People who come home in wet or gritty shoes need a place for them in a narrow hall, and somewhere to sit while they change. The product is a low wooden shoe chest that doubles as a seat, in the manner of an old carved country coffer. Its front should read as one carved field.

One hand and one pull should bring three everyday pairs out to the user, with bags or a parcel left on top. The other pairs may be less handy. Damp shoes must be able to air, and the inside must be reachable for wiping. The chest stands against a wall with a skirting board, in a heated house that is dry in winter and humid in summer. Two people sometimes shift it with the shoes inside.

The maker is a furniture works with saws, planers, presses, lathes, computer-controlled routers and a spray room. It can buy timber, boards, veneer, upholstery, glass, fittings, castings, sheet-metal work, turned parts and plating.

| Need | Target or limit |
|---|---|
| Capacity | at least 8 pairs |
| One pair | up to 300 mm long, 100 mm high, 200 mm wide, 1 kg |
| Width | 850 mm at most |
| Depth, closed | 650 mm at most |
| Extra depth when open | 300 mm at most |
| Height | 600 mm at most, under hung coats |
| Hand force, opening or closing | 50 N at most |
| Empty mass | 40 kg at most |
| Seat | one adult of 90 kg |
| Stability | no tipping with 8 kg on the middle of whatever is open |
| Duty | 10 openings a day for 10 years |
| Safety | EN 14749, domestic storage furniture |
| Volume | 300 a year |
| Works cost | 400 euros at most |

---

**Bringing three pairs out with one pull**

Three pairs side by side need 600 mm. A fourth would take the chest past 850 mm once sides, fittings and handles are added. Eight pairs therefore mean three rows of three. I size the alternatives at the brief's limits:

| Layout | What it gives | Verdict |
|---|---|---|
| Lifting lid | ample room | the seat must be cleared first |
| Two doors | three shelves of three pairs | shoes stay inside; the carved field is split |
| Full-front drawer, shoes upright | all rows come out | needs a box and strong runners; loses on cost |
| Tip-out front with a rack | three pairs come out, others stand behind | a hinge and two stays; chosen |

Two tip-out tiers would need over 700 mm of height, as the sweep below shows.

**One row in the flap, two behind**

The rack is a pocket 100 mm deep and 602 mm wide on the flap's back. Shoes stand in it toe down. Treated as a full 100 x 300 mm block, a shoe has its far corner 121 mm behind the hinge pin and 336 mm above it. It sweeps √(121² + 336²) = 357 mm. The top's underside is 372 mm above the pin.

Behind the rack, 320 mm remain to the back. One row stands on the floor, under 193 mm of height, and one on a shelf, with 143 mm under the rails. The shelf stops 10 mm behind the rack and 14 mm before the back, so air can rise past it.

**A hinge line above the feet**

The feet reach forward under the open flap. With the pin in the middle of the flap's 20 mm thickness, the open face would lie up to 8 mm below the tops of the feet. I put the pin 1 mm in front of the face and 2 mm above the feet. The flap then clears them by 3 mm at the hinge and 10 mm at the scrolls.

The toe board slopes 10 degrees. This keeps toes near the hinge, and when the flap is open it leaves at least 18 mm between the board and the axes of the floor's hinge screws. They can be driven from the front.

**Lowering, holding and closing**

A cord would stop the flap but let it fall. Two bought folding stays brake it and stop it at 85 degrees. I estimate 11.6 Nm from the flap, rack and three pairs. With 8 kg at mid-flap, 14.1 Nm is added. The stays act 117 mm from the pin: 25.7 / 0.117 = 219 N, or 110 N each.

- **Lifting:** 11.6 Nm / 0.327 m at the knob = 35 N.
- **Opening:** two 10 N magnets at 336 mm, plus about 3.6 Nm of weight behind the pin, give 32 N at the knob, before any drag from the stays' brake.

**Feet that move the tipping line**

The feet touch the ground 98 mm in front of the flap's closed face. With the flap open and empty, the 32 kg chest has its centre of mass an estimated 270 mm behind that line, and resists with about 85 Nm. Feet flush with the flap would let about 15 kg on its outer edge tip the chest. These raise that to about 33 kg.

An older child can weigh more. With 50 kg on that edge, 129 Nm stand against 85 Nm, so the chest is tied to the wall. An eye plate on each side, 430 mm above the floor, takes a webbing strap that runs straight back to a plate on the wall. A buckle pulls it tight, and a spring hook frees it for moving. The straps have to hold 44 Nm / 0.43 m = 102 N between them. Only the eye plates are in the model yet; the straps and their wall plates have to be added to it and packed in the box.

**Wood that moves across its grain**

I allow 1.5 % movement. The solid top is screwed fast at the front rail and in slots at the rear one. The 240 mm between them moves 3.6 mm from the driest season to the dampest, or 1.8 mm either way of the middle. The slots allow 3 mm each way. A solid side with upright grain would move 6 mm over its 413 mm depth, against a foot that hardly moves along its grain. The sides are therefore veneered plywood. So are the flap's panels, because trim is glued across them. Plywood for the sides, floor, shelf and back also saves oak, and its cost.

**Lifting by the ends**

Hand holes would let dust in, and fixed bars would need finger room behind them and stand out about 40 mm, so each side gets a hanging ring on two steel posts, which stand out 29 mm. At the 40 kg limit plus 9 kg of shoes, each post carries 120 N. At its threaded neck, 12 mm from the ring's axis, the stress is 1,440 Nmm / 65 mm³ = 22 MPa.

Swung fully up, a ring's bar would be 17 mm from the side and squeeze the fingers of whoever lifts. Two oak pegs on the side therefore stop each ring 22 degrees short of upright, with its bar 47 mm off. The 240 N on a ring then act 30.5 mm outside its axis, and the pegs hold it 26.5 mm from the axis: 240 x 30.5 / 26.5 = 276 N, or 138 N a peg. A peg's 10 mm tenon sees 15 MPa at most. In return the ring pulls each post outward with 128 N. That adds 3 MPa at the neck and brings the M5 screw behind it to about 470 N, or 33 MPa.

**Pieces and how they are made**

At 300 a year no die or mould pays. Standard cutters set the shapes.

| Pieces | Material | Process | What it asks of the shape |
|---|---|---|---|
| Top, 38 mm | oak | edge-glued, routed | edges reached from above and below |
| Sides, floor, shelf, back, panels | plywood, 18 and 6 mm | routed, edges bored | stock thicknesses |
| Feet, plinth | oak | routed from planks | round notch roots, no undercut |
| Rear posts, cross rails | oak | sawn, routed, bored | straight sections |
| Flap rails, stiles | oak | sawn, carved, grooved, jointed | relief 2.5 mm deep |
| Octagon mouldings, corner triangles | oak | cut along strips | one moulding section, flat backs |
| Knob, stop pegs | oak | turned | neck and shoulder open to the tool |
| Rack | plywood, 12 and 9 mm | routed; toe board ripped | housings half the cheek's thickness |
| Rings, wire collars | mild steel, blacked | bent | bends wider than the bar |
| Ring posts | mild steel, blacked | turned, drilled, tapped | room below the tap |
| Backplates | mild steel, blacked | laser cut, milled | hole wider than the thickness |

Bought parts are the 600 mm continuous hinge, stays, magnetic catches, strikes, rubber buffers, eye plates and straps for the wall, dowels, screws and washers. The hinge spreads daily wear over ten screws a leaf.

**Order of assembly**

1. Glue the flap frame round its loose panels, then add trim, knob, strikes, hinge, stays and rack.
2. Join floor, plinth and feet.
3. Dowel sides, rails, shelf and rear posts together and onto the base. Screw on the top from below.
4. Fit buffers, stop pegs, eye plates, handles and catches.
5. Hold the flap open, screw hinge and stays to the case, and close the back last.

**Check against the brief**

| Target | Verdict |
|---|---|
| 8 pairs of the given size | met: 9 |
| Three pairs with one pull, top undisturbed | met: 602 mm of rack for 600 mm of shoes, which sweep 357 mm under a top at 372 mm |
| One carved field | met: the flap is the whole front between plinth and top |
| Width 850 mm | met: 758.5 mm over the ring posts |
| Depth 650 mm | met: 560 mm |
| Extra depth 300 mm | met: 257 mm |
| Height 600 mm | met: 510 mm |
| Hand force 50 N | lifting met by estimate: 35 N; opening not shown: 32 N leaves 6 Nm for the stays' brake, whose drag the supplier must state |
| Mass 40 kg | met: 32 kg |
| Seat, 90 kg | met by calculation: 883 N mid-span gives 1.3 MPa in the top; a foot stays under 2 MPa even if it takes the whole load; oak breaks at about 90 MPa |
| Shifting by two, shoes inside | met by calculation: 25 MPa in the ring posts, which yield at 235 MPa, and 15 MPa in the oak pegs |
| 8 kg on the open flap | met by estimate: about 9 Nm with shoes in the rack, against 85 Nm |
| Airing | to be tested |
| Wiping inside | met: a 174 mm mouth between the open rack's toe board and the shelf reaches the floor |
| Duty; EN 14749 | to be tested |
| 300 a year | met: standard machines, no dies |
| 400 euros | not costed: work times and part prices have to be summed before release; plywood, strip-cut trim and the flap serve it |

The first of these weak spots is within the brief; the others stay open:

- The floor row is the least handy, since it is reached past the open rack.
- The loaded flap tips shut over its last 16 degrees or so and lands on rubber with about 0.5 J. There is no closing damper; one has to be chosen.
- The open flap is no step: its stays are reckoned for shoes and 8 kg. A 50 kg child on its edge would put about 1,600 N on them, so stronger stays and fixings are needed. The straps keep an older child from tipping the chest only while they are hooked on, also after a move, and while the wall holds their screws; the instructions must demand both.
- The back is flush with the feet, so its air holes rely on the gap that the skirting board leaves. If the airing test fails, spacers must go behind the feet.

design.py (build123d, millimetres) builds the pieces and their assembly, and ends with product, the parts list, where each made piece names the folder of its shop programs. Its other words: bodies: what moves as one, the first standing still; joins: how the copies of a body hold; joints: a tree, each at 0 in the pose drawn; stops: copies that meet at the end of a range; loops: pins that close a linkage; order: each copy with the way it comes from, and how far; show: about six seconds of the product at work; carries: the load of its use; yearly: how many are made in a year; spec: the ratings, loads, sizes and flows of such a product. Part 1 of 2:

FILE: design.py
"""Tip-out shoe chest in oak. x runs across, y back from the flap's face, z up from the floor."""
from math import acos, asin, atan2, cos, degrees, dist, radians, sin, tan, tau

from build123d import *


WIDTH, DEPTH, HEIGHT = 750, 560, 510
REACH = 105  # of the feet, in front of the flap
REAR = DEPTH - REACH
RIGHT, LEFT = HANDS = 1, -1
FIT = 0.2  # glue room in grooves
# Wooden edges that are drawn square are eased by 1 in sanding

# Fastenings: dowels (diameter, length) and wood screws (diameter, length, pilot, clearance)
DOWEL, SMALL_DOWEL, DOWEL_PLAY = (8, 35), (6, 30), 0.1
DOWEL_DEPTH, FACE_DEPTH, EDGE_DEPTH = 18, 12.5, 18.5
SMALL_SCREW, FITTING_SCREW, LONG_SCREW = (3, 16, 2.1, 3.4), (3.5, 16, 2.5, 3.8), (4, 40, 2.8, 4.5)

# Top
TOP_T, TOP_FRONT, TOP_UPPER_R, TOP_LOWER_R = 38, -28, 10, 12
CASE_TOP = HEIGHT - TOP_T

# Base. Outlines are lists of corners (u, v, radius)
BASE_H, FOOT_X, FOOT_T, FOOT_EDGE_R = 98, 314, 42, 3
NOTCH_R = 3.4  # roots of the notches are round
FOOT_OUTLINE = [(-103, 0, 5), (25, 0, 12), (45, 13, 20), (320, 13, 20), (345, 0, 12), (REAR, 0, 0), (REAR, BASE_H, 0),
                (-31, BASE_H, 4), (-37, 76, NOTCH_R), (-58, 97, 30), (-REACH, 97, 32), (-REACH, 29, 32),
                (-68, 29, NOTCH_R), (-68, 22, NOTCH_R), (-103, 22, 5)]
FOOT_FLUTES, FOOT_FLUTE_BALL, FOOT_FLUTE_DEPTH = (35, 54, 73), 9.525, 2.5
PLINTH_FRONT, PLINTH_BACK, PLINTH_LOW, PLINTH_TOP = -42, 1, 9, BASE_H - 1
APRON_BACK, APRON_TOP = -22, 40  # rebate behind the scallops
PLINTH_PROFILE = [(PLINTH_BACK, PLINTH_TOP, 0), (-3, PLINTH_TOP, 0), (-15, 84, 1), (-11, 79, 2), (-20, 76, 2), (-16, 68, 2),
                  (-25, 65, 2), (-23, 54, 10), (PLINTH_FRONT, 42, 18), (PLINTH_FRONT, PLINTH_LOW, 0),
                  (APRON_BACK, PLINTH_LOW, 0), (APRON_BACK, APRON_TOP, 0), (PLINTH_BACK, APRON_TOP, 0)]
SCALLOP_START, SCALLOP_PITCH, SCALLOP_COUNT, CENTRE_LOBE = 20, 92, 3, (11, PLINTH_LOW, 20)
SCALLOP = [(0, 20, 3), (11, PLINTH_LOW, 16), (38, PLINTH_LOW, 30), (63, 31, 13), (76, 11, 7), (86, 11, 7)]
FLOOR_T = 18
FOOT_DOWELS = [(y, BASE_H - FLOOR_T / 2) for y in (36, 196, 420)]  # into the floor
PLINTH_DOWELS = [(-8, 72), (-11, 52)]

# Flap
CASE_W, FLAP_T, FLAP_LOW, FLAP_HIGH = 700, 20, 102, 462
TOP_RAIL_W, BOTTOM_RAIL_W, STILE_W = 70, 52, 82
OPENING_W, OPENING_H = (CASE_W - 3 * STILE_W) / 2, FLAP_HIGH - FLAP_LOW - TOP_RAIL_W - BOTTOM_RAIL_W
STILE_X, PANEL_X, PANEL_Z = (CASE_W - STILE_W) / 2, (STILE_W + OPENING_W) / 2, FLAP_LOW + BOTTOM_RAIL_W + OPENING_H / 2
TOP_RAIL_Z, BOTTOM_RAIL_Z = FLAP_HIGH - TOP_RAIL_W / 2, FLAP_LOW + BOTTOM_RAIL_W / 2
PANEL_Y, PANEL_T = 8, 6
GROOVE_W, GROOVE_DEPTH, PANEL_ROOM = PANEL_T + FIT, 10, 1.5  # room at each edge of a panel
TENON_W, TENON_L, MORTISE_DEPTH = STILE_W - 2 * GROOVE_DEPTH, 18, 19
FLUTE_BALL, FLUTE_DEPTH, FLUTE_FROM, FLUTE_TO, FLUTE_Z = 7.938, 1.5, 45, 305, 12
MOULDING_W, MOULDING_H, CORNER = 55, 13, 50
MOULDING_PROFILE = [(0, 0, 0), (MOULDING_W, 0, 0), (MOULDING_W, 2, 0), (51, 6, 3), (46, 7, 2), (44, MOULDING_H, 0), (38, MOULDING_H, 0),
                    (36, 10, 2), (31, 10, 6), (22, 5, 12), (12, 5, 2.5), (9, 10, 0), (0, 10, 4)]
TRIM_PLAY = 0.5  # between an octagon and its frame
TRIM_W, TRIM_H = OPENING_W - 2 * TRIM_PLAY, OPENING_H - 2 * TRIM_PLAY
MOULDING_LENGTHS = {"upright": TRIM_H - 2 * CORNER, "level": TRIM_W - 2 * CORNER, "slanted": CORNER * 2**0.5}
MITRE, TRIANGLE_EDGE, TRIANGLE_H = 22.5, 4, 10

# Carving: figures with bevelled edges in a sunk field
BORDER, RELIEF, BEVEL, FIELD_R, DIMPLE_BALL = 7, 2.5, 1.5, 2, 9.525
SCROLL = [(-23, 101), (-5, 101), (2, 92), (9, 101), (29, 101), (29, 77), (21, 67), (29, 42), (26, 8), (8, -22), (-8, -45), (-9, -66),
          (1, -78), (10, -69), (1, -57), (6, -36), (29, -19, 2), (23, -41), (31, -58), (28, -88), (6, -95), (-19, -88), (-25, -58),
          (-14, -30), (4, -4), (15, 20), (11, 45), (0, 43), (5, 20), (-9, 2), (-20, -24, 2), (-22, 20), (-21, 50), (-15, 67), (-23, 77)]
SCROLL_DIMPLES = [(-10, 87), (15, 87)]
STEMS = [[(6, 101, 2), (30, 101), (27, 77), (6, 53), (-10, 33), (-17, 14), (-15, -12, 2), (-28, 10), (-19, 38), (0, 63), (18, 83)],
         [(-6, -14), (13, -32), (22, -50), (20, -72), (34, -113, 2), (11, -84), (11, -54), (1, -37), (-17, -20, 2)]]
LEAF = [(-13, 23, 2), (3, 15), (13, 8), (9, -2), (16, -14), (4, -15), (-4, -23), (-9, -12), (-18, -5), (-11, 5)]
BUD = [(1, 16, 2), (5.5, -2), (-1, -14, 2), (-5.5, 0)]
LEAVES = [(LEAF, -11, 84), (LEAF, -10, -58), (BUD, 25, 52), (BUD, -15, -95)]
FLOWER_AT, PETALS, PETAL_R, FLOWER_R = (9, 9), 6, 21, 13
PETAL = [(FLOWER_R, 0), (PETAL_R, 0.25), (PETAL_R, 0.75)]  # radius, and share of the angle between two petals
FLOWER = [(FLOWER_AT[0] + r * cos(tau * (k + part) / PETALS), FLOWER_AT[1] + r * sin(tau * (k + part) / PETALS))
          for k in range(PETALS) for r, part in PETAL]
VINE = STEMS + [FLOWER] + [[(x + u, z + v, *r) for u, v, *r in leaf] for leaf, x, z in LEAVES]

# Knob: (radius, height) from the flap outward
KNOB_D, KNOB_L = 36, 30
KNOB_PROFILE = [(0, 0, 0), (12, 0, 0), (12, 2, 1), (10, 4, 3), (10, 9, 3), (KNOB_D / 2, 12, 5), (KNOB_D / 2, 28, 6), (10.5, 28, 0),
                (8, KNOB_L, 4), (0, KNOB_L, 0)]

# Case
SIDE_T = 18
BUFFER_T, BUFFER_D = 2, 10  # rubber, behind the flap
SIDE_X, SIDE_MID, SIDE_FRONT = CASE_W / 2 - SIDE_T, (CASE_W - SIDE_T) / 2, FLAP_T + BUFFER_T
POST_W, POST_T, POST_PROUD = 45, 20, 4
SIDE_REAR, POST_X = REAR - POST_T, CASE_W / 2 + POST_PROUD - POST_W
CASE_H, CASE_MID = CASE_TOP - BASE_H, (CASE_TOP + BASE_H) / 2
SIDE_DOWELS, POST_DOWELS = (68, 228, 388), (-128, 0, 128)
RAIL_W, RAIL_T, RAIL_YS, RAIL_DOWELS = 60, 20, (160, SIDE_REAR - 35), (-16, 16)  # cross rails
TOP_SCREWS, SLOT_TRAVEL = (-270, 0, 270), 6  # the top moves in the rear rail's slots
BACK_T, BACK_PLAY, REBATE_W, BACK_SCREWS = 6, 1, 20, (-165, -55, 55, 165)
VENT_D, VENT_PITCH, VENT_COUNT, VENT_Z = 25, 100, 5, 110

# Ring handles
HANDLE_Y, HANDLE_Z, EYE_SPAN = (SIDE_FRONT + SIDE_REAR) / 2, 340, 58
PLATE_W, PLATE_H, PLATE_T, PLATE_R = 57, 60, 4.76, 2
PLATE_EDGE, PLATE_CROWN = 2, 0.3  # its facets rise from this thickness to a flat of this share of its width
BAR_D, RING_W, RING_H, RING_R, RING_GAP = 9.525, 112, 80, 20, 34
RING_CHAMFER = 0.5  # on the bar's ends
BEAD_WIRE, BEAD_TURNS, BEAD_ANGLES = 1, 3, (-40, 0, 40)  # the beads at the ring's foot are collars of wire
EYE_H, BALL_D, COLLAR_D, NECK_D, EYE_BORE = 17, 16, 12, 9, 10.5
EYE_THREAD, EYE_THREAD_L, EYE_DRILL, EYE_DRILL_L, EYE_CLEAR = 5, 7, 4.2, 9.5, 5.5  # M5
EYE_SCREW = (EYE_THREAD, 30, 9.5, 3.7, 0.6)  # ISO 7045: diameter, length, head, its height, point
WASHER, WAVE_WASHER = (15, 1, 5.3), (10, 0.5, 5.3)  # ISO 7093 and DIN 137: diameter, thickness, bore
EYE_FLAT = 0.5  # faced off the ball's crown
RING_X = CASE_W / 2 + PLATE_T + EYE_H
RING_LEAN = round(degrees(asin((PLATE_T + EYE_H - BAR_D / 2 - BEAD_WIRE) / RING_H)), 1)  # past plumb, until the hanging ring lies on the side

# Pegs that stop a raised ring short of upright, to leave room for fingers. It rests on the round lower edge of their ends
PEG_D, PEG_L, PEG_R, PEG_UP, PEG_TENON = 16, 28, 7, 30, (10, 12)
PEGS = [(HANDLE_Y + way * RING_W / 2, HANDLE_Z + PEG_UP) for way in HANDS]
PEG_RISE, PEG_BACK = PEG_UP - PEG_D / 2 + PEG_R, PLATE_T + EYE_H - PEG_L + PEG_R  # from the ring's axis to the edge's centre
RING_STOP = 180 - degrees(asin((PEG_R + BAR_D / 2) / dist((0, 0), (PEG_RISE, PEG_BACK))) - atan2(PEG_BACK, PEG_RISE))

# Eye plates for the straps to the wall
TIE_Y, TIE_Z, TIE_PLATE, TIE_SCREWS = 345, 430, (44, 16), (-16, 16)
TIE_EYE, TIE_EYE_W, TIE_BORE = 10, 14, 8

# Hinge, stays and catches
# They are bought, and drawn as plain outlines of their kinds
KNUCKLE_D, HINGE_L, HINGE_PIN, HINGE_T, KNUCKLES = FLAP_LOW - BASE_H, 600, 2, 1, 15
HINGE_W, HINGE_PITCH, HINGE_HOLES, HINGE_SCREW_Y, HEAD_PROUD = 32, 60, 10, FLAP_T / 2, 0.5
HINGE_SCREWS = [(k - (HINGE_HOLES - 1) / 2) * HINGE_PITCH for k in range(HINGE_HOLES)]
PIVOT, OPEN = (-1, BASE_H + KNUCKLE_D / 2), 85  # the pin stands forward, so that the open flap clears the feet
STAY_TOP, STAY_FOOT, ARM_L, ARM_W, STEEL_T, RIVET_D, STAY_PLAY = (60, 390), (35, 215), 150, 14, 2, 6, 0.1
ARM_X, LUG_W, LUG_REACH = SIDE_X - 5, 4, 20
STAY_PLATE, STAY_PLATE_UP, BRACKET_L, STRIKE = (38, 26, 6), 4, 44, (14, 26, 3)  # plates: width, height, corner radius
STAY_PLATE_SCREWS, BRACKET_SCREWS, FITTING_X = [(-12, 10), (12, 10)], (-16, 16), SIDE_X - 11
CATCH_Z, CATCH_L, CATCH_W, CATCH_H, MAGNET_L, CATCH_SCREWS = 436, 42, 20, 15, 22, (-16, 16)
CATCH_TRAVEL, CATCH_SCREW = 4, (3.5, 16, 6.6, 2.9, 2.8)  # a catch is set in its slots, under pan heads
CATCH_GAP = 1.5  # more than the buffers give, so that a strike never hits its catch
CATCH_Y = FLAP_T + STEEL_T + CATCH_GAP + CATCH_W / 2

CHEEK_X, CHEEK_T, CHEEK_W, CHEEK_R, CHEEK_CORNER, CHEEK_LOW, CHEEK_DOWELS = 301, 12, 116, 270, 20, 104, (180, 340)
BOARD_T, HOUSING, BOARD_PLAY = 9, 6, 0.5
BOARD_L = 2 * (CHEEK_X + HOUSING - BOARD_PLAY)
TOE_Z, TOE_W, TOE_TILT = 113.5, 110, 10  # the tilt keeps toes near the hinge and, when open, the board clear of the hinge's screws
POCKET, DIVIDER_Z, DIVIDER_W = 100, 150, 140
DIVIDER_Y = FLAP_T + POCKET + BOARD_T / 2

SHELF_Z, SHELF_T, SHELF_FRONT, SHELF_DOWELS = 300, 18, 146, (236, 396)
STAY_NOTCH, SHELF_R = (SIDE_X - 16, 204), 7  # the stays fold into its front corners

# The stay folded behind the shut flap, and how far its knee is still bent at the stop
STAY_AIM = atan2(STAY_FOOT[1] - STAY_TOP[1], STAY_FOOT[0] - STAY_TOP[0])
STAY_FOLD = acos(dist(STAY_TOP, STAY_FOOT) / 2 / ARM_L)
KNEE = (STAY_TOP[0] + ARM_L * cos(STAY_AIM + STAY_FOLD), STAY_TOP[1] + ARM_L * sin(STAY_AIM + STAY_FOLD))
STAY_SPAN = (Vector(PIVOT) + (Vector(STAY_FOOT) - Vector(PIVOT)).rotate(Axis.Z, OPEN) - Vector(STAY_TOP)).length
KNEE_STOP = 2 * degrees(acos(STAY_SPAN / 2 / ARM_L))

X, Y, Z = Vector(1, 0, 0), Vector(0, 1, 0), Vector(0, 0, 1)
ON_ORIGIN = (Align.CENTER, Align.CENTER, Align.MIN)
BEHIND = (Align.CENTER, Align.MIN, Align.CENTER)


def rounded(corners):
    """A face through corners (u, v, radius); a corner without a radius is rounded as fully as its sides allow."""
    points = [Vector(corner[:2]) for corner in corners]
    with BuildSketch() as sketch:
        Polygon(*points, align=None)
        for corner, before, point, after in zip(corners, points[-1:] + points, points, points[1:] + points):
            a, b = before - point, after - point
            radius = corner[2] if len(corner) > 2 else 0.48 * min(a.length, b.length) * tan(radians(a.get_angle(b) / 2))
            if radius:
                fillet(sketch.vertices().sort_by_distance(point)[0], radius)
    return sketch.sketch


def facing(way, points):
    """Places at the points, each with its z axis along the way."""
    return [Plane(point, z_dir=way).location for point in points]


def drill(way, points, d, depth=None, head=0):
    """Holes from a face that looks along the way, countersunk for a head if one is given."""
    with Locations(*facing(way, points)):
        CounterSinkHole(d / 2, head / 2, depth, 90) if head else Hole(d / 2, depth)


def flute(start, end, ball):
    """A round-bottomed groove: the path of a ball between two centres."""
    start, end = Vector(start), Vector(end)
    with Locations(*facing(end - start, [start])):
        Cylinder(ball / 2, (end - start).length, align=ON_ORIGIN, mode=Mode.SUBTRACT)
    with Locations(*facing(end - start, [start, end])):
        Sphere(ball / 2, mode=Mode.SUBTRACT)


def handed(part, hand):
    return part if hand == RIGHT else part.mirror(Plane.YZ)


def make_top():
    """A panel with a rounded front and ends."""
    # Five edge-glued oak strips are drawn as one piece
    with BuildPart() as top:
        with Locations((0, TOP_FRONT)):
            Box(WIDTH, REAR - TOP_FRONT, TOP_T, align=(Align.CENTER, Align.MIN, Align.MIN))
        fillet(top.faces().sort_by(Axis.Z)[-1].edges().sort_by(Axis.Y)[:3], TOP_UPPER_R)
        fillet(top.faces().sort_by(Axis.Z)[0].edges().sort_by(Axis.Y)[:3], TOP_LOWER_R)
        drill(-Z, [(x, y, 0) for x in TOP_SCREWS for y in RAIL_YS], LONG_SCREW[2], LONG_SCREW[1] - RAIL_T + 1)
    return top.part


def make_foot(hand):
    with BuildPart() as foot:
        with BuildSketch(Plane.YZ):
            add(rounded(FOOT_OUTLINE))
        extrude(amount=FOOT_T)
        fillet(foot.faces().filter_by(Axis.X).edges(), FOOT_EDGE_R)
        x = FOOT_T + FOOT_FLUTE_BALL / 2 - FOOT_FLUTE_DEPTH
        for z in FOOT_FLUTES:
            flute((x, 0, z), (x, REAR + FOOT_FLUTE_BALL, z), FOOT_FLUTE_BALL)
        drill(-X, [(0, y, z) for y, z in FOOT_DOWELS + PLINTH_DOWELS], DOWEL[0], DOWEL_DEPTH)
        drill(Z, [(SIDE_MID - FOOT_X, y, BASE_H) for y in SIDE_DOWELS], DOWEL[0], DOWEL_DEPTH)
    return handed(foot.part, hand)


def plinth_outline():
    half = [CENTRE_LOBE] + [(SCALLOP_START + k * SCALLOP_PITCH + x, z, r) for k in range(SCALLOP_COUNT + 1) for x, z, r in SCALLOP]
    half = [corner for corner in half if corner[0] < FOOT_X] + [(FOOT_X, PLINTH_LOW, 0), (FOOT_X, PLINTH_TOP, 0)]
    return rounded(half + [(-x, z, r) for x, z, r in reversed(half)])


def make_plinth():
    with BuildPart() as plinth:
        with BuildSketch(Plane.YZ):
            add(rounded(PLINTH_PROFILE))
        extrude(amount=FOOT_X, both=True)
        with BuildSketch(Plane.XZ):
            add(plinth_outline())
        extrude(amount=BASE_H, both=True, mode=Mode.INTERSECT)
        for hand in HANDS:
            drill(hand * X, [(hand * FOOT_X, y, z) for y, z in PLINTH_DOWELS], DOWEL[0], DOWEL_DEPTH)
    return plinth.part


def make_floor():
    with BuildPart() as floor:
        with Locations((0, PLINTH_BACK)):
            Box(2 * FOOT_X, REAR - PLINTH_BACK, FLOOR_T, align=(Align.CENTER, Align.MIN, Align.MAX))
        for hand in HANDS:
            drill(hand * X, [(hand * FOOT_X, y, z - BASE_H) for y, z in FOOT_DOWELS], DOWEL[0], DOWEL_DEPTH)
        drill(Z, [(x, HINGE_SCREW_Y, 0) for x in HINGE_SCREWS], SMALL_SCREW[2], SMALL_SCREW[1] - HINGE_T)
    return floor.part


def make_side(hand):
    """Oak-veneered plywood with upright grain."""
    # The strip of veneer that is ironed on its front edge is left out
    with BuildPart() as side:
        with Locations((0, SIDE_FRONT, BASE_H)):
            Box(SIDE_T, SIDE_REAR - SIDE_FRONT, CASE_H, align=Align.MIN)
        drill(-Z, [(SIDE_T / 2, y, BASE_H) for y in SIDE_DOWELS], DOWEL[0], DOWEL_DEPTH)
        drill(Y, [(SIDE_T / 2, SIDE_REAR, CASE_MID + z) for z in POST_DOWELS], SMALL_DOWEL[0], EDGE_DEPTH)
        drill(-X, [(0, y + dy, CASE_TOP - RAIL_T / 2) for y in RAIL_YS for dy in RAIL_DOWELS], SMALL_DOWEL[0], FACE_DEPTH)
        drill(-X, [(0, y, SHELF_Z) for y in SHELF_DOWELS], SMALL_DOWEL[0], FACE_DEPTH)
        drill(-X, [(0, HANDLE_Y + way * EYE_SPAN / 2, HANDLE_Z) for way in HANDS], EYE_CLEAR)
        drill(X, [(SIDE_T, y, z) for y, z in PEGS], PEG_TENON[0], FACE_DEPTH)
        drill(X, [(SIDE_T, TIE_Y + y, TIE_Z) for y in TIE_SCREWS], FITTING_SCREW[2], FITTING_SCREW[1] - STEEL_T)
        pilots = [(0, STAY_TOP[0] + y, STAY_TOP[1] + z) for y, z in STAY_PLATE_SCREWS] + [(0, CATCH_Y, CATCH_Z + z) for z in CATCH_SCREWS]
        drill(-X, pilots, FITTING_SCREW[2], FITTING_SCREW[1] - STEEL_T)
    return handed(side.part, hand)


def make_rear_post():
    """Alike at both ends, so that it serves either side."""
    with BuildPart() as post:
        Box(POST_W, POST_T, CASE_H, align=(Align.MIN, Align.MIN, Align.CENTER))
        with Locations((0, POST_T - BACK_T)):
            Box(REBATE_W, BACK_T, CASE_H, align=(Align.MIN, Align.MIN, Align.CENTER), mode=Mode.SUBTRACT)
        drill(-Y, [(SIDE_MID - POST_X, 0, z) for z in POST_DOWELS], SMALL_DOWEL[0], FACE_DEPTH)
        drill(Y, [(REBATE_W / 2, POST_T - BACK_T, z) for z in BACK_SCREWS], SMALL_SCREW[2], SMALL_SCREW[1] - BACK_T)
    return post.part


def make_cross_rail(travel):
    """Carries the top's screws: in holes at the front, in slots at the rear."""
    d, _, _, clear = LONG_SCREW
    with BuildPart() as rail:
        Box(2 * SIDE_X, RAIL_W, RAIL_T, align=ON_ORIGIN)
        if travel:
            with BuildSketch():
                with Locations(*[(x, 0) for x in TOP_SCREWS]):
                    SlotCenterToCenter(travel, clear, rotation=90)
            extrude(amount=RAIL_T, mode=Mode.SUBTRACT)
            chamfer([edge for wire in rail.faces().sort_by(Axis.Z)[0].inner_wires() for edge in wire.edges()], d - clear / 2)
        else:
            drill(-Z, [(x, 0, 0) for x in TOP_SCREWS], clear, head=2 * d)
        for hand in HANDS:
            drill(hand * X, [(hand * SIDE_X, y, RAIL_T / 2) for y in RAIL_DOWELS], SMALL_DOWEL[0], EDGE_DEPTH)
    return rail.part


def make_back():
    with BuildPart() as back:
        Box(2 * (POST_X + REBATE_W) - BACK_PLAY, BACK_T, CASE_H - BACK_PLAY, align=(Align.CENTER, Align.MAX, Align.CENTER))
        drill(Y, [((k - (VENT_COUNT - 1) / 2) * VENT_PITCH, 0, VENT_Z) for k in range(VENT_COUNT)], VENT_D)
        screws = [(hand * (POST_X + REBATE_W / 2), 0, z) for hand in HANDS for z in BACK_SCREWS]
        drill(Y, screws, SMALL_SCREW[3], head=2 * SMALL_SCREW[0])
    return back.part

def flap_rail(width, way):
    """A rail with a stopped panel groove and three mortises in the edge that looks up (1) or down (-1)."""
    with BuildPart() as rail:
        Box(CASE_W, FLAP_T, width, align=BEHIND)
        edge = Plane((0, PANEL_Y + PANEL_T / 2, way * width / 2), X, way * Z)
        with BuildSketch(edge):
            SlotCenterToCenter(2 * STILE_X, GROOVE_W)
        extrude(amount=-GROOVE_DEPTH, mode=Mode.SUBTRACT)
        with BuildSketch(edge):
            with GridLocations(STILE_X, 0, 3, 1):
                SlotCenterToCenter(TENON_W, GROOVE_W)
        extrude(amount=-MORTISE_DEPTH, mode=Mode.SUBTRACT)
    return rail.part


def make_top_rail():
    with BuildPart() as rail:
        add(flap_rail(TOP_RAIL_W, -1))
        y = FLUTE_DEPTH - FLUTE_BALL / 2
        for hand in HANDS:
            for z in (FLUTE_Z, -FLUTE_Z):
                flute((hand * FLUTE_FROM, y, z), (hand * FLUTE_TO, y, z), FLUTE_BALL)
        drill(Y, [(0, FLAP_T, 0)], LONG_SCREW[3], head=2 * LONG_SCREW[0])
        drill(Y, [(hand * FITTING_X, FLAP_T, CATCH_Z - TOP_RAIL_Z) for hand in HANDS], FITTING_SCREW[2], FITTING_SCREW[1] - STEEL_T)
    return rail.part


def make_bottom_rail():
    with BuildPart() as rail:
        add(flap_rail(BOTTOM_RAIL_W, 1))
        y = FLUTE_DEPTH - FLUTE_BALL / 2
        flute((-FLUTE_TO, y, 0), (FLUTE_TO, y, 0), FLUTE_BALL)
        drill(-Z, [(x, HINGE_SCREW_Y, -BOTTOM_RAIL_W / 2) for x in HINGE_SCREWS], SMALL_SCREW[2], SMALL_SCREW[1] - HINGE_T)
    return rail.part

def stile(figures, dimples, grooved):
    """A stile with a tenon at each end, panel grooves in the given edges, and figures left standing in its field."""
    with BuildPart() as part:
        Box(STILE_W, FLAP_T, OPENING_H, align=BEHIND)
        with Locations((0, PANEL_Y + PANEL_T / 2)):
            Box(TENON_W, PANEL_T, OPENING_H + 2 * TENON_L)
            with Locations(*[(hand * STILE_W / 2, 0) for hand in grooved]):
                Box(2 * GROOVE_DEPTH, GROOVE_W, OPENING_H, mode=Mode.SUBTRACT)
        with BuildSketch(Plane.XZ):
            RectangleRounded(STILE_W - 2 * BORDER, OPENING_H - 2 * BORDER, FIELD_R)
            add([rounded(figure) for figure in figures], mode=Mode.SUBTRACT)
        extrude(amount=-RELIEF, mode=Mode.SUBTRACT)
        chamfer([edge for face in part.faces().group_by(Axis.Y)[0] if not face.inner_wires() for edge in face.edges()], BEVEL)
        with Locations(*[(x, RELIEF - DIMPLE_BALL / 2, z) for x, z in dimples]):
            Sphere(DIMPLE_BALL / 2, rotation=(0, 90, 0), mode=Mode.SUBTRACT)
    return part.part


def make_middle_stile():
    return stile(VINE, [FLOWER_AT], HANDS)


def make_outer_stile(hand):
    with BuildPart() as part:
        add(stile([SCROLL], SCROLL_DIMPLES, [LEFT]))
        drill(Y, [(CHEEK_X + CHEEK_T / 2 - STILE_X, FLAP_T, z - PANEL_Z) for z in CHEEK_DOWELS], SMALL_DOWEL[0], FACE_DEPTH)
        pilots = [(FITTING_X - STILE_X, FLAP_T, STAY_FOOT[1] + z - PANEL_Z) for z in BRACKET_SCREWS]
        drill(Y, pilots, FITTING_SCREW[2], FITTING_SCREW[1] - STEEL_T)
    return handed(part.part, hand)


def make_panel():
    """Oak-veneered plywood, so that the mouldings may be glued across its grain."""
    with BuildPart() as panel:
        tongues = 2 * (GROOVE_DEPTH - PANEL_ROOM)
        Box(OPENING_W + tongues, PANEL_T, OPENING_H + tongues, align=BEHIND)
    return panel.part


def make_moulding(kind):
    """One mitred length of an octagon: its outer edge lies on the x axis."""
    half = MOULDING_LENGTHS[kind] / 2
    inner = half - MOULDING_W * tan(radians(MITRE))
    with BuildPart() as moulding:
        with BuildSketch(Plane.YZ):
            add(rounded(MOULDING_PROFILE))
        extrude(amount=half, both=True)
        with BuildSketch():
            Polygon((-half, 0), (half, 0), (inner, MOULDING_W), (-inner, MOULDING_W), align=None)
        extrude(amount=MOULDING_H + 1, mode=Mode.INTERSECT)
    return moulding.part


def make_triangle():
    """A low three-sided pyramid: its long edge lies on the x axis."""
    half = MOULDING_LENGTHS["slanted"] / 2
    with BuildPart() as triangle:
        with BuildSketch():
            Polygon((-half, 0), (0, -half), (half, 0), align=None)
        extrude(amount=TRIANGLE_EDGE)
        loft([triangle.faces().sort_by(Axis.Z)[-1], Vertex(0, -half * tan(radians(MITRE)), TRIANGLE_H)], ruled=True)
    return triangle.part


def make_knob():
    with BuildPart() as knob:
        with BuildSketch(Plane.XZ):
            add(rounded(KNOB_PROFILE))
        revolve()
        drill(-Z, [(0, 0, 0)], LONG_SCREW[2], LONG_SCREW[1] - FLAP_T + 1)
    return knob.part


def make_shelf():
    """Its middle plane is z = 0."""
    x, y = STAY_NOTCH
    half = [(x, SHELF_FRONT, SHELF_R), (x, y, SHELF_R), (SIDE_X, y, 0), (SIDE_X, SIDE_REAR, 0)]
    with BuildPart() as shelf:
        with BuildSketch():
            add(rounded(half + [(-x, y, r) for x, y, r in reversed(half)]))
        extrude(amount=SHELF_T / 2, both=True)
        for hand in HANDS:
            drill(hand * X, [(hand * SIDE_X, y, 0) for y in SHELF_DOWELS], SMALL_DOWEL[0], EDGE_DEPTH)
    return shelf.part


def housings():
    """The grooves in a cheek: one right across for the toe board, and a stopped one for the divider."""
    with BuildSketch() as sketch:
        with Locations(Location((FLAP_T, TOE_Z), TOE_TILT)):
            SlotCenterPoint((CHEEK_W / 2, 0), (-BOARD_T, 0), BOARD_T + FIT)
        with Locations((DIVIDER_Y, DIVIDER_Z + DIVIDER_W / 2)):
            SlotCenterToCenter(DIVIDER_W, BOARD_T + FIT, rotation=90)
    return sketch.sketch


def make_cheek(hand):
    with BuildPart() as cheek:
        with BuildSketch(Plane.YZ) as outline:
            with Locations(PIVOT):
                Circle(CHEEK_R)
            with Locations((FLAP_T, CHEEK_LOW)):
                Rectangle(CHEEK_W, CHEEK_R, align=Align.MIN, mode=Mode.INTERSECT)
            fillet(outline.vertices().group_by(Axis.X)[-1].sort_by(Axis.Y)[-1], CHEEK_CORNER)
        extrude(amount=CHEEK_T)
        with BuildSketch(Plane.YZ):
            add(housings())
        extrude(amount=HOUSING, mode=Mode.SUBTRACT)
        drill(-Y, [(CHEEK_T / 2, FLAP_T, z) for z in CHEEK_DOWELS], SMALL_DOWEL[0], EDGE_DEPTH)
    return handed(cheek.part, hand)


def toe_section():
    """The front edge is bevelled to close against the flap, so that no grit runs into the hinge."""
    bevel = BOARD_T / 2 * tan(radians(TOE_TILT))
    return [(-bevel, -BOARD_T / 2), (TOE_W, -BOARD_T / 2), (TOE_W, BOARD_T / 2), (bevel, BOARD_T / 2)]


def make_toe_board():
    with BuildPart() as board:
        with BuildSketch(Plane.YZ):
            Polygon(*toe_section(), align=None)
        extrude(amount=BOARD_L / 2, both=True)
    return board.part


def make_divider():
    """The rack's rear wall, which keeps its shoes upright."""
    with BuildPart() as board:
        Box(BOARD_L, DIVIDER_W, BOARD_T, align=BEHIND)
    return board.part


def diamond(share=1):
    w, h = share * PLATE_W / 2, share * PLATE_H / 2
    return [(w, 0), (0, h), (-w, 0), (0, -h)]


def make_backplate():
    """A diamond that swells toward its middle in four facets."""
    with BuildPart() as plate:
        for z, share in ((0, 1), (PLATE_EDGE, 1), (PLATE_T, PLATE_CROWN)):
            with BuildSketch(Plane.XY.offset(z)):
                Polygon(*diamond(share), align=None)
        loft(ruled=True)
        with BuildSketch():
            add(rounded([(x, y, PLATE_R) for x, y in diamond()]))
        extrude(amount=PLATE_T, mode=Mode.INTERSECT)
        Hole(EYE_CLEAR / 2)
    return plate.part


def eye_profile():
    with BuildSketch() as sketch:
        add(rounded([(0, 0, 0), (COLLAR_D / 2, 0, 0), (COLLAR_D / 2, 2, 1), (NECK_D / 2, 5, 4), (NECK_D / 2, EYE_H, 0), (0, EYE_H, 0)]))
        with Locations((0, EYE_H)):
            Circle(BALL_D / 2)
        Rectangle(BALL_D, EYE_H + BALL_D / 2 - EYE_FLAT, align=Align.MIN, mode=Mode.INTERSECT)
        fillet(sketch.vertices().sort_by_distance((NECK_D / 2, EYE_H - BALL_D / 2))[0], 2)
    return sketch.sketch


def make_eye():
    """A ball-headed post for the ring, drawn against its plate by an M5 screw from inside."""
    with BuildPart() as eye:
        with BuildSketch(Plane.XZ):
            add(eye_profile())
        revolve()
        drill(-Z, [(0, 0, 0)], EYE_DRILL, EYE_DRILL_L)
        drill(-Z, [(0, 0, 0)], EYE_THREAD, EYE_THREAD_L)
        drill(X, [(0, 0, EYE_H)], EYE_BORE)
    return eye.part


def make_ring():
    """Its two ends lie on the x axis and turn in the eyes."""
    half = RING_W / 2
    with BuildPart() as ring:
        with BuildLine() as path:
            FilletPolyline((RING_GAP / 2, 0), (half, 0), (half, half - RING_H), radius=RING_R)
            mirror(about=Plane.YZ)
            ThreePointArc((half, half - RING_H), (0, -RING_H), (-half, half - RING_H))
        with BuildSketch(Plane.YZ.offset(RING_GAP / 2)):
            Circle(BAR_D / 2)
        sweep(path=path.wire())
        chamfer(ring.faces().filter_by(GeomType.PLANE).edges(), RING_CHAMFER)
    return ring.part


def make_bead():
    # Its turns of wire are drawn as one ring
    with BuildPart() as bead:
        with BuildSketch(Plane.XZ):
            with Locations(((BAR_D + BEAD_WIRE) / 2, 0)):
                SlotCenterToCenter(BEAD_TURNS * BEAD_WIRE, BEAD_WIRE, rotation=90)
        revolve()
    return bead.part


def make_stop_peg():
    """Its shoulder sits on the side, and its tenon is glued in."""
    d, length = PEG_TENON
    r = (d - DOWEL_PLAY) / 2
    with BuildPart() as peg:
        with BuildSketch(Plane.XZ):
            add(rounded([(0, -length, 0), (r, -length, 0), (r, 0, 0), (PEG_D / 2, 0, 0), (PEG_D / 2, PEG_L, PEG_R), (0, PEG_L, 0)]))
        revolve()
    return peg.part


def make_tie_eye():
    """A plate with a standing eye, for the spring hook of a wall strap."""
    with BuildPart() as plate:
        Box(STEEL_T, *TIE_PLATE, align=(Align.MIN, Align.CENTER, Align.CENTER))
        with BuildSketch():
            Rectangle(TIE_EYE, TIE_EYE_W, align=(Align.MIN, Align.CENTER))
            with Locations((TIE_EYE, 0)):
                Circle(TIE_EYE_W / 2)
                Circle(TIE_BORE / 2, mode=Mode.SUBTRACT)
        extrude(amount=STEEL_T / 2, both=True)
        drill(X, [(STEEL_T, y, 0) for y in TIE_SCREWS], FITTING_SCREW[3], head=2 * FITTING_SCREW[0])
    return plate.part


def make_hinge_leaf(moving):
    """A continuous hinge about the x axis: one leaf lies on the floor, the other under the flap's lower edge."""
    r, pitch, way = KNUCKLE_D / 2, HINGE_L / KNUCKLES, 1 if moving else -1
    with BuildPart() as leaf:
        with Locations((0, r, way * (r - HINGE_T / 2))):
            Box(HINGE_L, HINGE_W / 2 - r, HINGE_T, align=BEHIND)
        with BuildSketch(*[Plane.YZ.offset((k + 0.5) * pitch - HINGE_L / 2) for k in range(moving, KNUCKLES, 2)]):
            Circle(r - 0.05)
            with Locations((r / 2, way * (r - HINGE_T / 2))):
                Rectangle(r, HINGE_T)
        extrude(amount=pitch / 2 - 0.1, both=True)
        if moving:
            drill(X, [(0, 0, 0)], HINGE_PIN + 0.1)
        else:
            Cylinder(HINGE_PIN / 2, HINGE_L, rotation=(0, 90, 0))
        seats = [(x, HINGE_SCREW_Y - PIVOT[0], way * (r - HINGE_T)) for x in HINGE_SCREWS]
        drill(-way * Z, seats, SMALL_SCREW[3], HINGE_T, head=2 * (SMALL_SCREW[0] - HEAD_PROUD))
    return leaf.part


def rivet(at):
    """A stay's pivot, from a face that looks toward -x through one arm, with its head."""
    grip = STEEL_T + 2 * STAY_PLAY
    with Locations(*facing(-X, [at])):
        Cylinder(RIVET_D / 2, grip, align=ON_ORIGIN)
        with Locations((0, 0, grip)):
            Cylinder(RIVET_D / 2 + 2, 1, align=ON_ORIGIN)


def make_stay_plate():
    boss = SIDE_X - ARM_X - STEEL_T - STAY_PLAY
    with BuildPart() as plate:
        with BuildSketch(Plane.YZ):
            with Locations((0, STAY_PLATE_UP)):
                RectangleRounded(*STAY_PLATE)
        extrude(amount=-STEEL_T)
        with BuildSketch(Plane.YZ):
            Circle(RIVET_D)
        extrude(amount=-boss)
        rivet((-boss, 0, 0))
        drill(-X, [(-STEEL_T, y, z) for y, z in STAY_PLATE_SCREWS], FITTING_SCREW[3], head=2 * FITTING_SCREW[0])
    return plate.part


def make_stay_arm(hand):
    """The upper arm, with the knee that brakes the fall and a lug that stops the link just short of straight."""
    with BuildPart() as arm:
        knee = Location((ARM_L, 0), -KNEE_STOP)
        with BuildSketch(Plane.YZ):
            SlotCenterPoint((ARM_L / 2, 0), (0, 0), ARM_W)
            Circle(RIVET_D / 2 + STAY_PLAY, mode=Mode.SUBTRACT)
            with Locations(knee * Pos(0, -ARM_W / 2)):
                Rectangle(LUG_REACH, ARM_W + LUG_W, align=Align.MIN)
        extrude(amount=STEEL_T)
        with BuildSketch(Plane.YZ):
            with Locations(knee * Pos(LUG_REACH, ARM_W / 2)):
                Rectangle(LUG_REACH / 2, LUG_W, align=(Align.MAX, Align.MIN))
        extrude(amount=-STEEL_T - STAY_PLAY)
        rivet((0, ARM_L, 0))
    return handed(arm.part, hand)


def make_stay_link():
    with BuildPart() as link:
        with BuildSketch(Plane.YZ):
            SlotCenterPoint((ARM_L / 2, 0), (0, 0), ARM_W)
            with Locations((0, 0), (ARM_L, 0)):
                Circle(RIVET_D / 2 + STAY_PLAY, mode=Mode.SUBTRACT)
        extrude(amount=STEEL_T / 2, both=True)
    return link.part


def make_stay_bracket():
    ear, stand = ARM_X - FITTING_X, STAY_FOOT[0] - FLAP_T
    with BuildPart() as bracket:
        Box(2 * ear, STEEL_T, BRACKET_L, align=BEHIND)
        with BuildSketch(Plane.YZ.offset(ear)):
            Rectangle(stand, ARM_W, align=(Align.MIN, Align.CENTER))
            with Locations((stand, 0)):
                Circle(ARM_W / 2)
        extrude(amount=STEEL_T)
        rivet((ear, stand, 0))
        drill(Y, [(0, STEEL_T, z) for z in BRACKET_SCREWS], FITTING_SCREW[3], head=2 * FITTING_SCREW[0])
    return bracket.part


def make_catch():
    with BuildPart() as catch:
        Box(STEEL_T, CATCH_W, CATCH_L, align=(Align.MAX, Align.CENTER, Align.CENTER))
        Box(CATCH_H, CATCH_W, MAGNET_L, align=(Align.MAX, Align.CENTER, Align.CENTER))
        with BuildSketch(Plane.YZ):
            with Locations(*[(0, z) for z in CATCH_SCREWS]):
                SlotCenterToCenter(CATCH_TRAVEL, FITTING_SCREW[3])
        extrude(amount=-STEEL_T, mode=Mode.SUBTRACT)
    return catch.part


def make_strike():
    with BuildPart() as strike:
        with BuildSketch(Plane.XZ):
            RectangleRounded(*STRIKE)
        extrude(amount=-STEEL_T)
        drill(Y, [(0, STEEL_T, 0)], FITTING_SCREW[3], head=2 * FITTING_SCREW[0])
    return strike.part


def make_round(d, length, bore=0):
    """A dowel, a buffer or a washer."""
    # Dowels are fluted and chamfered, and the wave washer is drawn squeezed flat
    with BuildPart() as part:
        Cylinder(d / 2, length, align=ON_ORIGIN)
        if bore:
            Hole(bore / 2)
    return part.part


def make_wood_screw(d, length):
    with BuildPart() as screw:
        with BuildSketch(Plane.XZ):
            Polygon((0, 0), (d, 0), (d / 2, -d / 2), (d / 2, 1.2 * d - length), (0.1, -length), (0, -length), align=None)
        revolve()
    return screw.part


def make_pan_screw(d, length, head, height, point):
    with BuildPart() as screw:
        with BuildSketch(Plane.XZ):
            add(rounded([(0, height, 0), (head / 2, height, height / 2), (head / 2, 0, 0), (d / 2, 0, 0), (d / 2, point - length, 0),
                         ((d - point) / 2, -length, 0), (0, -length, 0)]))
        revolve()
    return screw.part


def both(way, points):
    """Places on the right side, then their mirror images on the left."""
    return facing(way, points) + facing((-way.X, way.Y, way.Z), [(-x, y, z) for x, y, z in points])


def pair(x, y, z, turn):
    """The place of a piece on the right side, and of the same piece turned over on the left."""
    return [Location((x, y, z)), Location((-x, y, z), turn)]


def octagons(turn, sides):
    """Places on both panels for the lengths whose outer edges have these middles, from the first turn on in even steps."""
    return [Plane.XZ.location * Location((hand * PANEL_X + u, PANEL_Z + v, -PANEL_Y), turn + k * 360 / len(sides))
            for hand in HANDS for k, (u, v) in enumerate(sides)]


if __name__ == "__main__":
    u, v = (TRIM_W - CORNER) / 2, (TRIM_H - CORNER) / 2
    corners = octagons(45, [(u, -v), (u, v), (-u, v), (-u, -v)])
    uprights = octagons(90, [(TRIM_W / 2, 0), (-TRIM_W / 2, 0)])
    levels = octagons(0, [(0, -TRIM_H / 2), (0, TRIM_H / 2)])
    plates = [Plane((hand * CASE_W / 2, HANDLE_Y + way * EYE_SPAN / 2, HANDLE_Z), hand * Y, hand * X).location for hand in HANDS for way in HANDS]
    rings = [Plane.YZ.location * Pos(HANDLE_Y, HANDLE_Z, hand * RING_X) for hand in HANDS]
    beads = [Location((0, RING_W / 2 - RING_H), angle) * Location((0, -RING_W / 2), (0, 90, 0)) for angle in BEAD_ANGLES]
    inset = (SMALL_DOWEL[1] + FACE_DEPTH - EDGE_DEPTH) / 2  # of a small dowel in a face
    base_dowels = both(X, [(FOOT_X - DOWEL[1] / 2, y, z) for y, z in FOOT_DOWELS + PLINTH_DOWELS])
    side_dowels = both(Z, [(SIDE_MID, y, BASE_H - DOWEL[1] / 2) for y in SIDE_DOWELS])
    rail_dowels = both(-X, [(SIDE_X + inset, y + dy, CASE_TOP - RAIL_T / 2) for y in RAIL_YS for dy in RAIL_DOWELS])
    shelf_dowels = both(-X, [(SIDE_X + inset, y, SHELF_Z) for y in SHELF_DOWELS])
    post_dowels = both(-Y, [(SIDE_MID, SIDE_REAR + inset, CASE_MID + z) for z in POST_DOWELS])
    rack_dowels = both(Y, [(CHEEK_X + CHEEK_T / 2, FLAP_T - inset, z) for z in CHEEK_DOWELS])
    top_screws = facing(-Z, [(x, y, CASE_TOP - RAIL_T) for y in RAIL_YS for x in TOP_SCREWS])
    back_screws = both(Y, [(POST_X + REBATE_W / 2, REAR, CASE_MID + z) for z in BACK_SCREWS])
    hinge_screws = facing(-Z, [(x, HINGE_SCREW_Y, FLAP_LOW - HINGE_T - HEAD_PROUD) for x in HINGE_SCREWS])
    hinge_screws += facing(Z, [(x, HINGE_SCREW_Y, BASE_H + HINGE_T + HEAD_PROUD) for x in HINGE_SCREWS])

    stay_screws = both(Y, [(FITTING_X, FLAP_T + STEEL_T, STAY_FOOT[1] + z) for z in BRACKET_SCREWS])
    stay_screws += both(-X, [(SIDE_X - STEEL_T, STAY_TOP[0] + y, STAY_TOP[1] + z) for y, z in STAY_PLATE_SCREWS])
    catch_screws = both(-X, [(SIDE_X - STEEL_T, CATCH_Y, CATCH_Z + z) for z in CATCH_SCREWS])
    arm_turn, link_turn = (degrees(STAY_AIM + STAY_FOLD), 0, 0), (degrees(STAY_AIM - STAY_FOLD), 0, 0)
    inside = Pos(0, 0, -SIDE_T) * Rot(180, 0, 0)
    dowel, small_dowel = (make_round(d - DOWEL_PLAY, length) for d, length in (DOWEL, SMALL_DOWEL))
    small_screw, fitting_screw, long_screw = (make_wood_screw(*size[:2]) for size in (SMALL_SCREW, FITTING_SCREW, LONG_SCREW))
    assembly = Compound(children=[
        Location((0, 0, BASE_H)) * make_floor(),  # Floor-1
        Location() * make_plinth(),  # Plinth-1
        Location((FOOT_X, 0, 0)) * make_foot(RIGHT),  # Right foot-1
        Location((-FOOT_X, 0, 0)) * make_foot(LEFT),  # Left foot-1
        Location((SIDE_X, 0, 0)) * make_side(RIGHT),  # Right side-1
        Location((-SIDE_X, 0, 0)) * make_side(LEFT),  # Left side-1
        *[place * make_rear_post() for place in pair(POST_X, SIDE_REAR, CASE_MID, (0, 180, 0))],  # Rear post
        Location((0, RAIL_YS[0], CASE_TOP - RAIL_T)) * make_cross_rail(0),  # Front cross rail-1
        Location((0, RAIL_YS[1], CASE_TOP - RAIL_T)) * make_cross_rail(SLOT_TRAVEL),  # Rear cross rail-1
        Location((0, 0, SHELF_Z)) * make_shelf(),  # Shelf-1
        Location((0, 0, CASE_TOP)) * make_top(),  # Top-1
        Location((0, REAR, CASE_MID)) * make_back(),  # Back-1
        Location((0, 0, TOP_RAIL_Z)) * make_top_rail(),  # Top rail-1
        Location((0, 0, BOTTOM_RAIL_Z)) * make_bottom_rail(),  # Bottom rail-1
        Location((0, 0, PANEL_Z)) * make_middle_stile(),  # Middle stile-1
        Location((STILE_X, 0, PANEL_Z)) * make_outer_stile(RIGHT),  # Right stile-1
        Location((-STILE_X, 0, PANEL_Z)) * make_outer_stile(LEFT),  # Left stile-1

        *[Location((hand * PANEL_X, PANEL_Y, PANEL_Z)) * make_panel() for hand in HANDS],  # Panel
        *[place * make_moulding("upright") for place in uprights],  # Upright moulding
        *[place * make_moulding("level") for place in levels],  # Level moulding
        *[place * make_moulding("slanted") for place in corners],  # Slanted moulding
        *[place * make_triangle() for place in corners],  # Corner triangle
        Location((0, 0, TOP_RAIL_Z), (90, 0, 0)) * make_knob(),  # Knob-1
        Location((CHEEK_X, 0, 0)) * make_cheek(RIGHT),  # Right cheek-1
        Location((-CHEEK_X, 0, 0)) * make_cheek(LEFT),  # Left cheek-1
        Location((0, FLAP_T, TOE_Z), (TOE_TILT, 0, 0)) * make_toe_board(),  # Toe board-1
        Location((0, DIVIDER_Y, DIVIDER_Z), (90, 0, 0)) * make_divider(),  # Divider-1
        *[place * make_backplate() for place in plates],  # Backplate
        *[place * Pos(0, 0, PLATE_T) * make_eye() for place in plates],  # Eye
        *[place * make_ring() for place in rings],  # Ring
        *[place * bead * make_bead() for place in rings for bead in beads],  # Bead
        *[place * make_stop_peg() for place in both(X, [(CASE_W / 2, y, z) for y, z in PEGS])],  # Stop peg
        *[place * make_tie_eye() for place in pair(CASE_W / 2, TIE_Y, TIE_Z, (0, 180, 0))],  # Tie eye
        *[place * inside * make_round(*WASHER) for place in plates],  # Washer
        *[place * inside * Pos(0, 0, WASHER[1]) * make_round(*WAVE_WASHER) for place in plates],  # Wave washer
        *[place * inside * Pos(0, 0, WASHER[1] + WAVE_WASHER[1]) * make_pan_screw(*EYE_SCREW) for place in plates],  # Eye screw
        Location((0, *PIVOT)) * make_hinge_leaf(False),  # Hinge case leaf-1
        Location((0, *PIVOT)) * make_hinge_leaf(True),  # Hinge flap leaf-1
        *[place * make_stay_plate() for place in pair(SIDE_X, *STAY_TOP, (0, 0, 180))],  # Stay plate
        Location((ARM_X, *STAY_TOP), arm_turn) * make_stay_arm(RIGHT),  # Right stay arm-1
        Location((-ARM_X, *STAY_TOP), arm_turn) * make_stay_arm(LEFT),  # Left stay arm-1
        *[Location((hand * (ARM_X - STAY_PLAY - STEEL_T / 2), *KNEE), link_turn) * make_stay_link() for hand in HANDS],  # Stay link
        *[place * make_stay_bracket() for place in pair(FITTING_X, FLAP_T, STAY_FOOT[1], (0, 180, 0))],  # Stay bracket
        *[place * make_catch() for place in pair(SIDE_X, CATCH_Y, CATCH_Z, (0, 180, 0))],  # Magnetic catch
        *[place * make_strike() for place in pair(FITTING_X, FLAP_T, CATCH_Z, (0, 0, 0))],  # Strike plate
        *[place * make_round(BUFFER_D, BUFFER_T) for place in both(Y, [(SIDE_MID, FLAP_T, CATCH_Z)])],  # Buffer
        *[place * dowel for place in base_dowels],  # Base dowel
        *[place * dowel for place in side_dowels],  # Side dowel
        *[place * small_dowel for place in rail_dowels],  # Rail dowel
        *[place * small_dowel for place in shelf_dowels],  # Shelf dowel
        *[place * small_dowel for place in post_dowels],  # Post dowel
        *[place * small_dowel for place in rack_dowels],  # Rack dowel
        *[place * long_screw for place in top_screws],  # Top screw
        Location((0, FLAP_T, TOP_RAIL_Z), (-90, 0, 0)) * long_screw,  # Knob screw-1
        *[place * small_screw for place in back_screws],  # Back screw
        *[place * small_screw for place in hinge_screws],  # Hinge screw
        *[place * fitting_screw for place in stay_screws],  # Stay screw
        *[place * fitting_screw for place in both(Y, [(FITTING_X, FLAP_T + STEEL_T, CATCH_Z)])],  # Strike screw
        *[place * make_pan_screw(*CATCH_SCREW) for place in catch_screws],  # Catch screw
        *[place * fitting_screw for place in both(X, [(CASE_W / 2 + STEEL_T, TIE_Y + y, TIE_Z) for y in TIE_SCREWS])],  # Tie screw
    ])


def copies(name, first, last=None):
    return [f"{name}-{k}" for k in range(first, (last or first) + 1)]


def made(material, finish, *names):
    return {name: {"folder": name.lower().replace(" ", "_"), "material": material, "finish": finish} for name in names}


def bought(what, *names, **words):
    return {name: {"bought": what, **words} for name in names}


def glued(pieces, *onto):
    return [[piece, other, "glue"] for piece in pieces for other in onto]


def put(names, way=None, travel=50):
    names = [names] if isinstance(names, str) else names
    return {"put": names, "from": list(way), "travel": travel} if way else {"put": names}


def hinge(name, on, at, axis=X, **words):
    return {"name": name, "type": "hinge", "on": on, "moves": name, "at": list(at), "axis": list(axis), **words}


def share(name, count, n):
    """The copies of a piece that belong to the right side (n = 1) or the left (n = 2)."""
    return copies(name, (n - 1) * count + 1, n * count)


def trim(n):
    return share("Upright moulding", 2, n) + share("Level moulding", 2, n) + share("Slanted moulding", 4, n) + share("Corner triangle", 4, n)


def beads_of(n):
    return share("Bead", len(BEAD_ANGLES), n)


HONEY, BROWN = "#b5782c oak", "#74502c oak"  # stains under clear varnish
SIDES = [(1, "Right", RIGHT), (2, "Left", LEFT)]
STILES, FLAP_RAILS = ["Middle stile-1", "Right stile-1", "Left stile-1"], ["Top rail-1", "Bottom rail-1"]
RACK, CROSS_RAILS = ["Toe board-1", "Divider-1", "Right cheek-1", "Left cheek-1"], ["Front cross rail-1", "Rear cross rail-1"]
ON_FLAP = [*FLAP_RAILS, *STILES, "Panel-1", "Panel-2", *trim(1), *trim(2), "Knob-1", "Knob screw-1", *RACK, *copies("Rack dowel", 1, 4),
           "Hinge flap leaf-1", *share("Hinge screw", HINGE_HOLES, 1), *copies("Stay bracket", 1, 2), *copies("Stay screw", 1, 4),
           *copies("Strike plate", 1, 2), *copies("Strike screw", 1, 2)]

joins = glued(["Plinth-1"], "Floor-1") + glued(["Knob-1"], "Top rail-1") + glued(STILES, *FLAP_RAILS) + glued(RACK[:2], *RACK[2:])
joins += glued(["Toe board-1"], "Bottom rail-1")
for n, name, hand in SIDES:
    foot, side, cheek, upright = (f"{name} {piece}-1" for piece in ("foot", "side", "cheek", "stile"))
    base, rails = share("Base dowel", 5, n), share("Rail dowel", 4, n)
    joins += glued(base[:3], foot, "Floor-1") + glued(base[3:], foot, "Plinth-1") + glued(["Floor-1", "Plinth-1", side], foot)
    joins += glued(share("Side dowel", 3, n), foot, side) + glued(share("Post dowel", 3, n), side, f"Rear post-{n}")
    joins += glued(rails[:2], side, CROSS_RAILS[0]) + glued(rails[2:], side, CROSS_RAILS[1])
    joins += glued([f"Rear post-{n}", f"Buffer-{n}", *share("Stop peg", 2, n)], side) + glued(trim(n), f"Panel-{n}")
    joins += glued(share("Rack dowel", 2, n), cheek, upright) + glued([cheek], upright)
    joins += glued(share("Shelf dowel", 2, n), side, "Shelf-1") + [[bead, f"Ring-{n}", "crimp"] for bead in beads_of(n)]

case_steps = [
    put("Floor-1"), put("Plinth-1", -Y),
    *[step for n, name, hand in SIDES for step in (put(share("Base dowel", 5, n), hand * X), put(f"{name} foot-1", hand * X))],
    put(copies("Side dowel", 1, 6), Z),
    {"group": "carcass", "steps": [
        put([*CROSS_RAILS, "Shelf-1"]),
        *[step for n, name, hand in SIDES for step in (
            put(share("Rail dowel", 4, n) + share("Shelf dowel", 2, n), hand * X), put(f"{name} side-1", hand * X))],
        put(copies("Post dowel", 1, 6), Y), put(copies("Rear post", 1, 2), Y)]},
    put("@carcass", Z), put("Top-1", Z), put(copies("Top screw", 1, 6), -Z), put(copies("Buffer", 1, 2), -Y)]
for n, name, hand in SIDES:
    case_steps += [
        {"group": f"handle {n}", "steps": [put(f"Ring-{n}"), {"put": beads_of(n), "in_place": "wound"},
                                           put(f"Eye-{2 * n - 1}", -Y, EYE_SPAN / 2), put(f"Eye-{2 * n}", Y, EYE_SPAN / 2)]},
        put(share("Stop peg", 2, n), hand * X), put(f"Tie eye-{n}", hand * X), put(share("Tie screw", 2, n), hand * X),
        put(share("Backplate", 2, n), hand * X), put(f"@handle {n}", hand * X),
        *[put(share(piece, 2, n), -hand * X) for piece in ("Washer", "Wave washer", "Eye screw")],
        put(f"Magnetic catch-{n}", -hand * X), put(share("Catch screw", 2, n), -hand * X)]

flap_steps = [
    put("Bottom rail-1"), put(STILES, Z), put(copies("Panel", 1, 2), Z, 300), put("Top rail-1", Z),
    *[put(piece, -Y) for piece in trim(1) + trim(2)], put("Knob-1", -Y), put("Knob screw-1", Y),
    put(copies("Strike plate", 1, 2), Y), put(copies("Strike screw", 1, 2), Y),
    put(["Hinge case leaf-1", "Hinge flap leaf-1"], -Z),
    put(share("Hinge screw", HINGE_HOLES, 1), -Z),  # with the free leaf swung open
    *[put([f"Stay bracket-{n}", f"Stay link-{n}", f"{name} stay arm-1", f"Stay plate-{n}"], Y) for n, name, hand in SIDES],
    put(copies("Stay screw", 1, 4), Y), put(copies("Rack dowel", 1, 4), Y),
    {"group": "rack", "steps": [put(RACK[2]), put(RACK[:2], -X), put(RACK[3], -X)]}, put("@rack", Y, 300)]

product = {
    "name": "Tip-out shoe chest in carved oak",
    "yearly": 300,
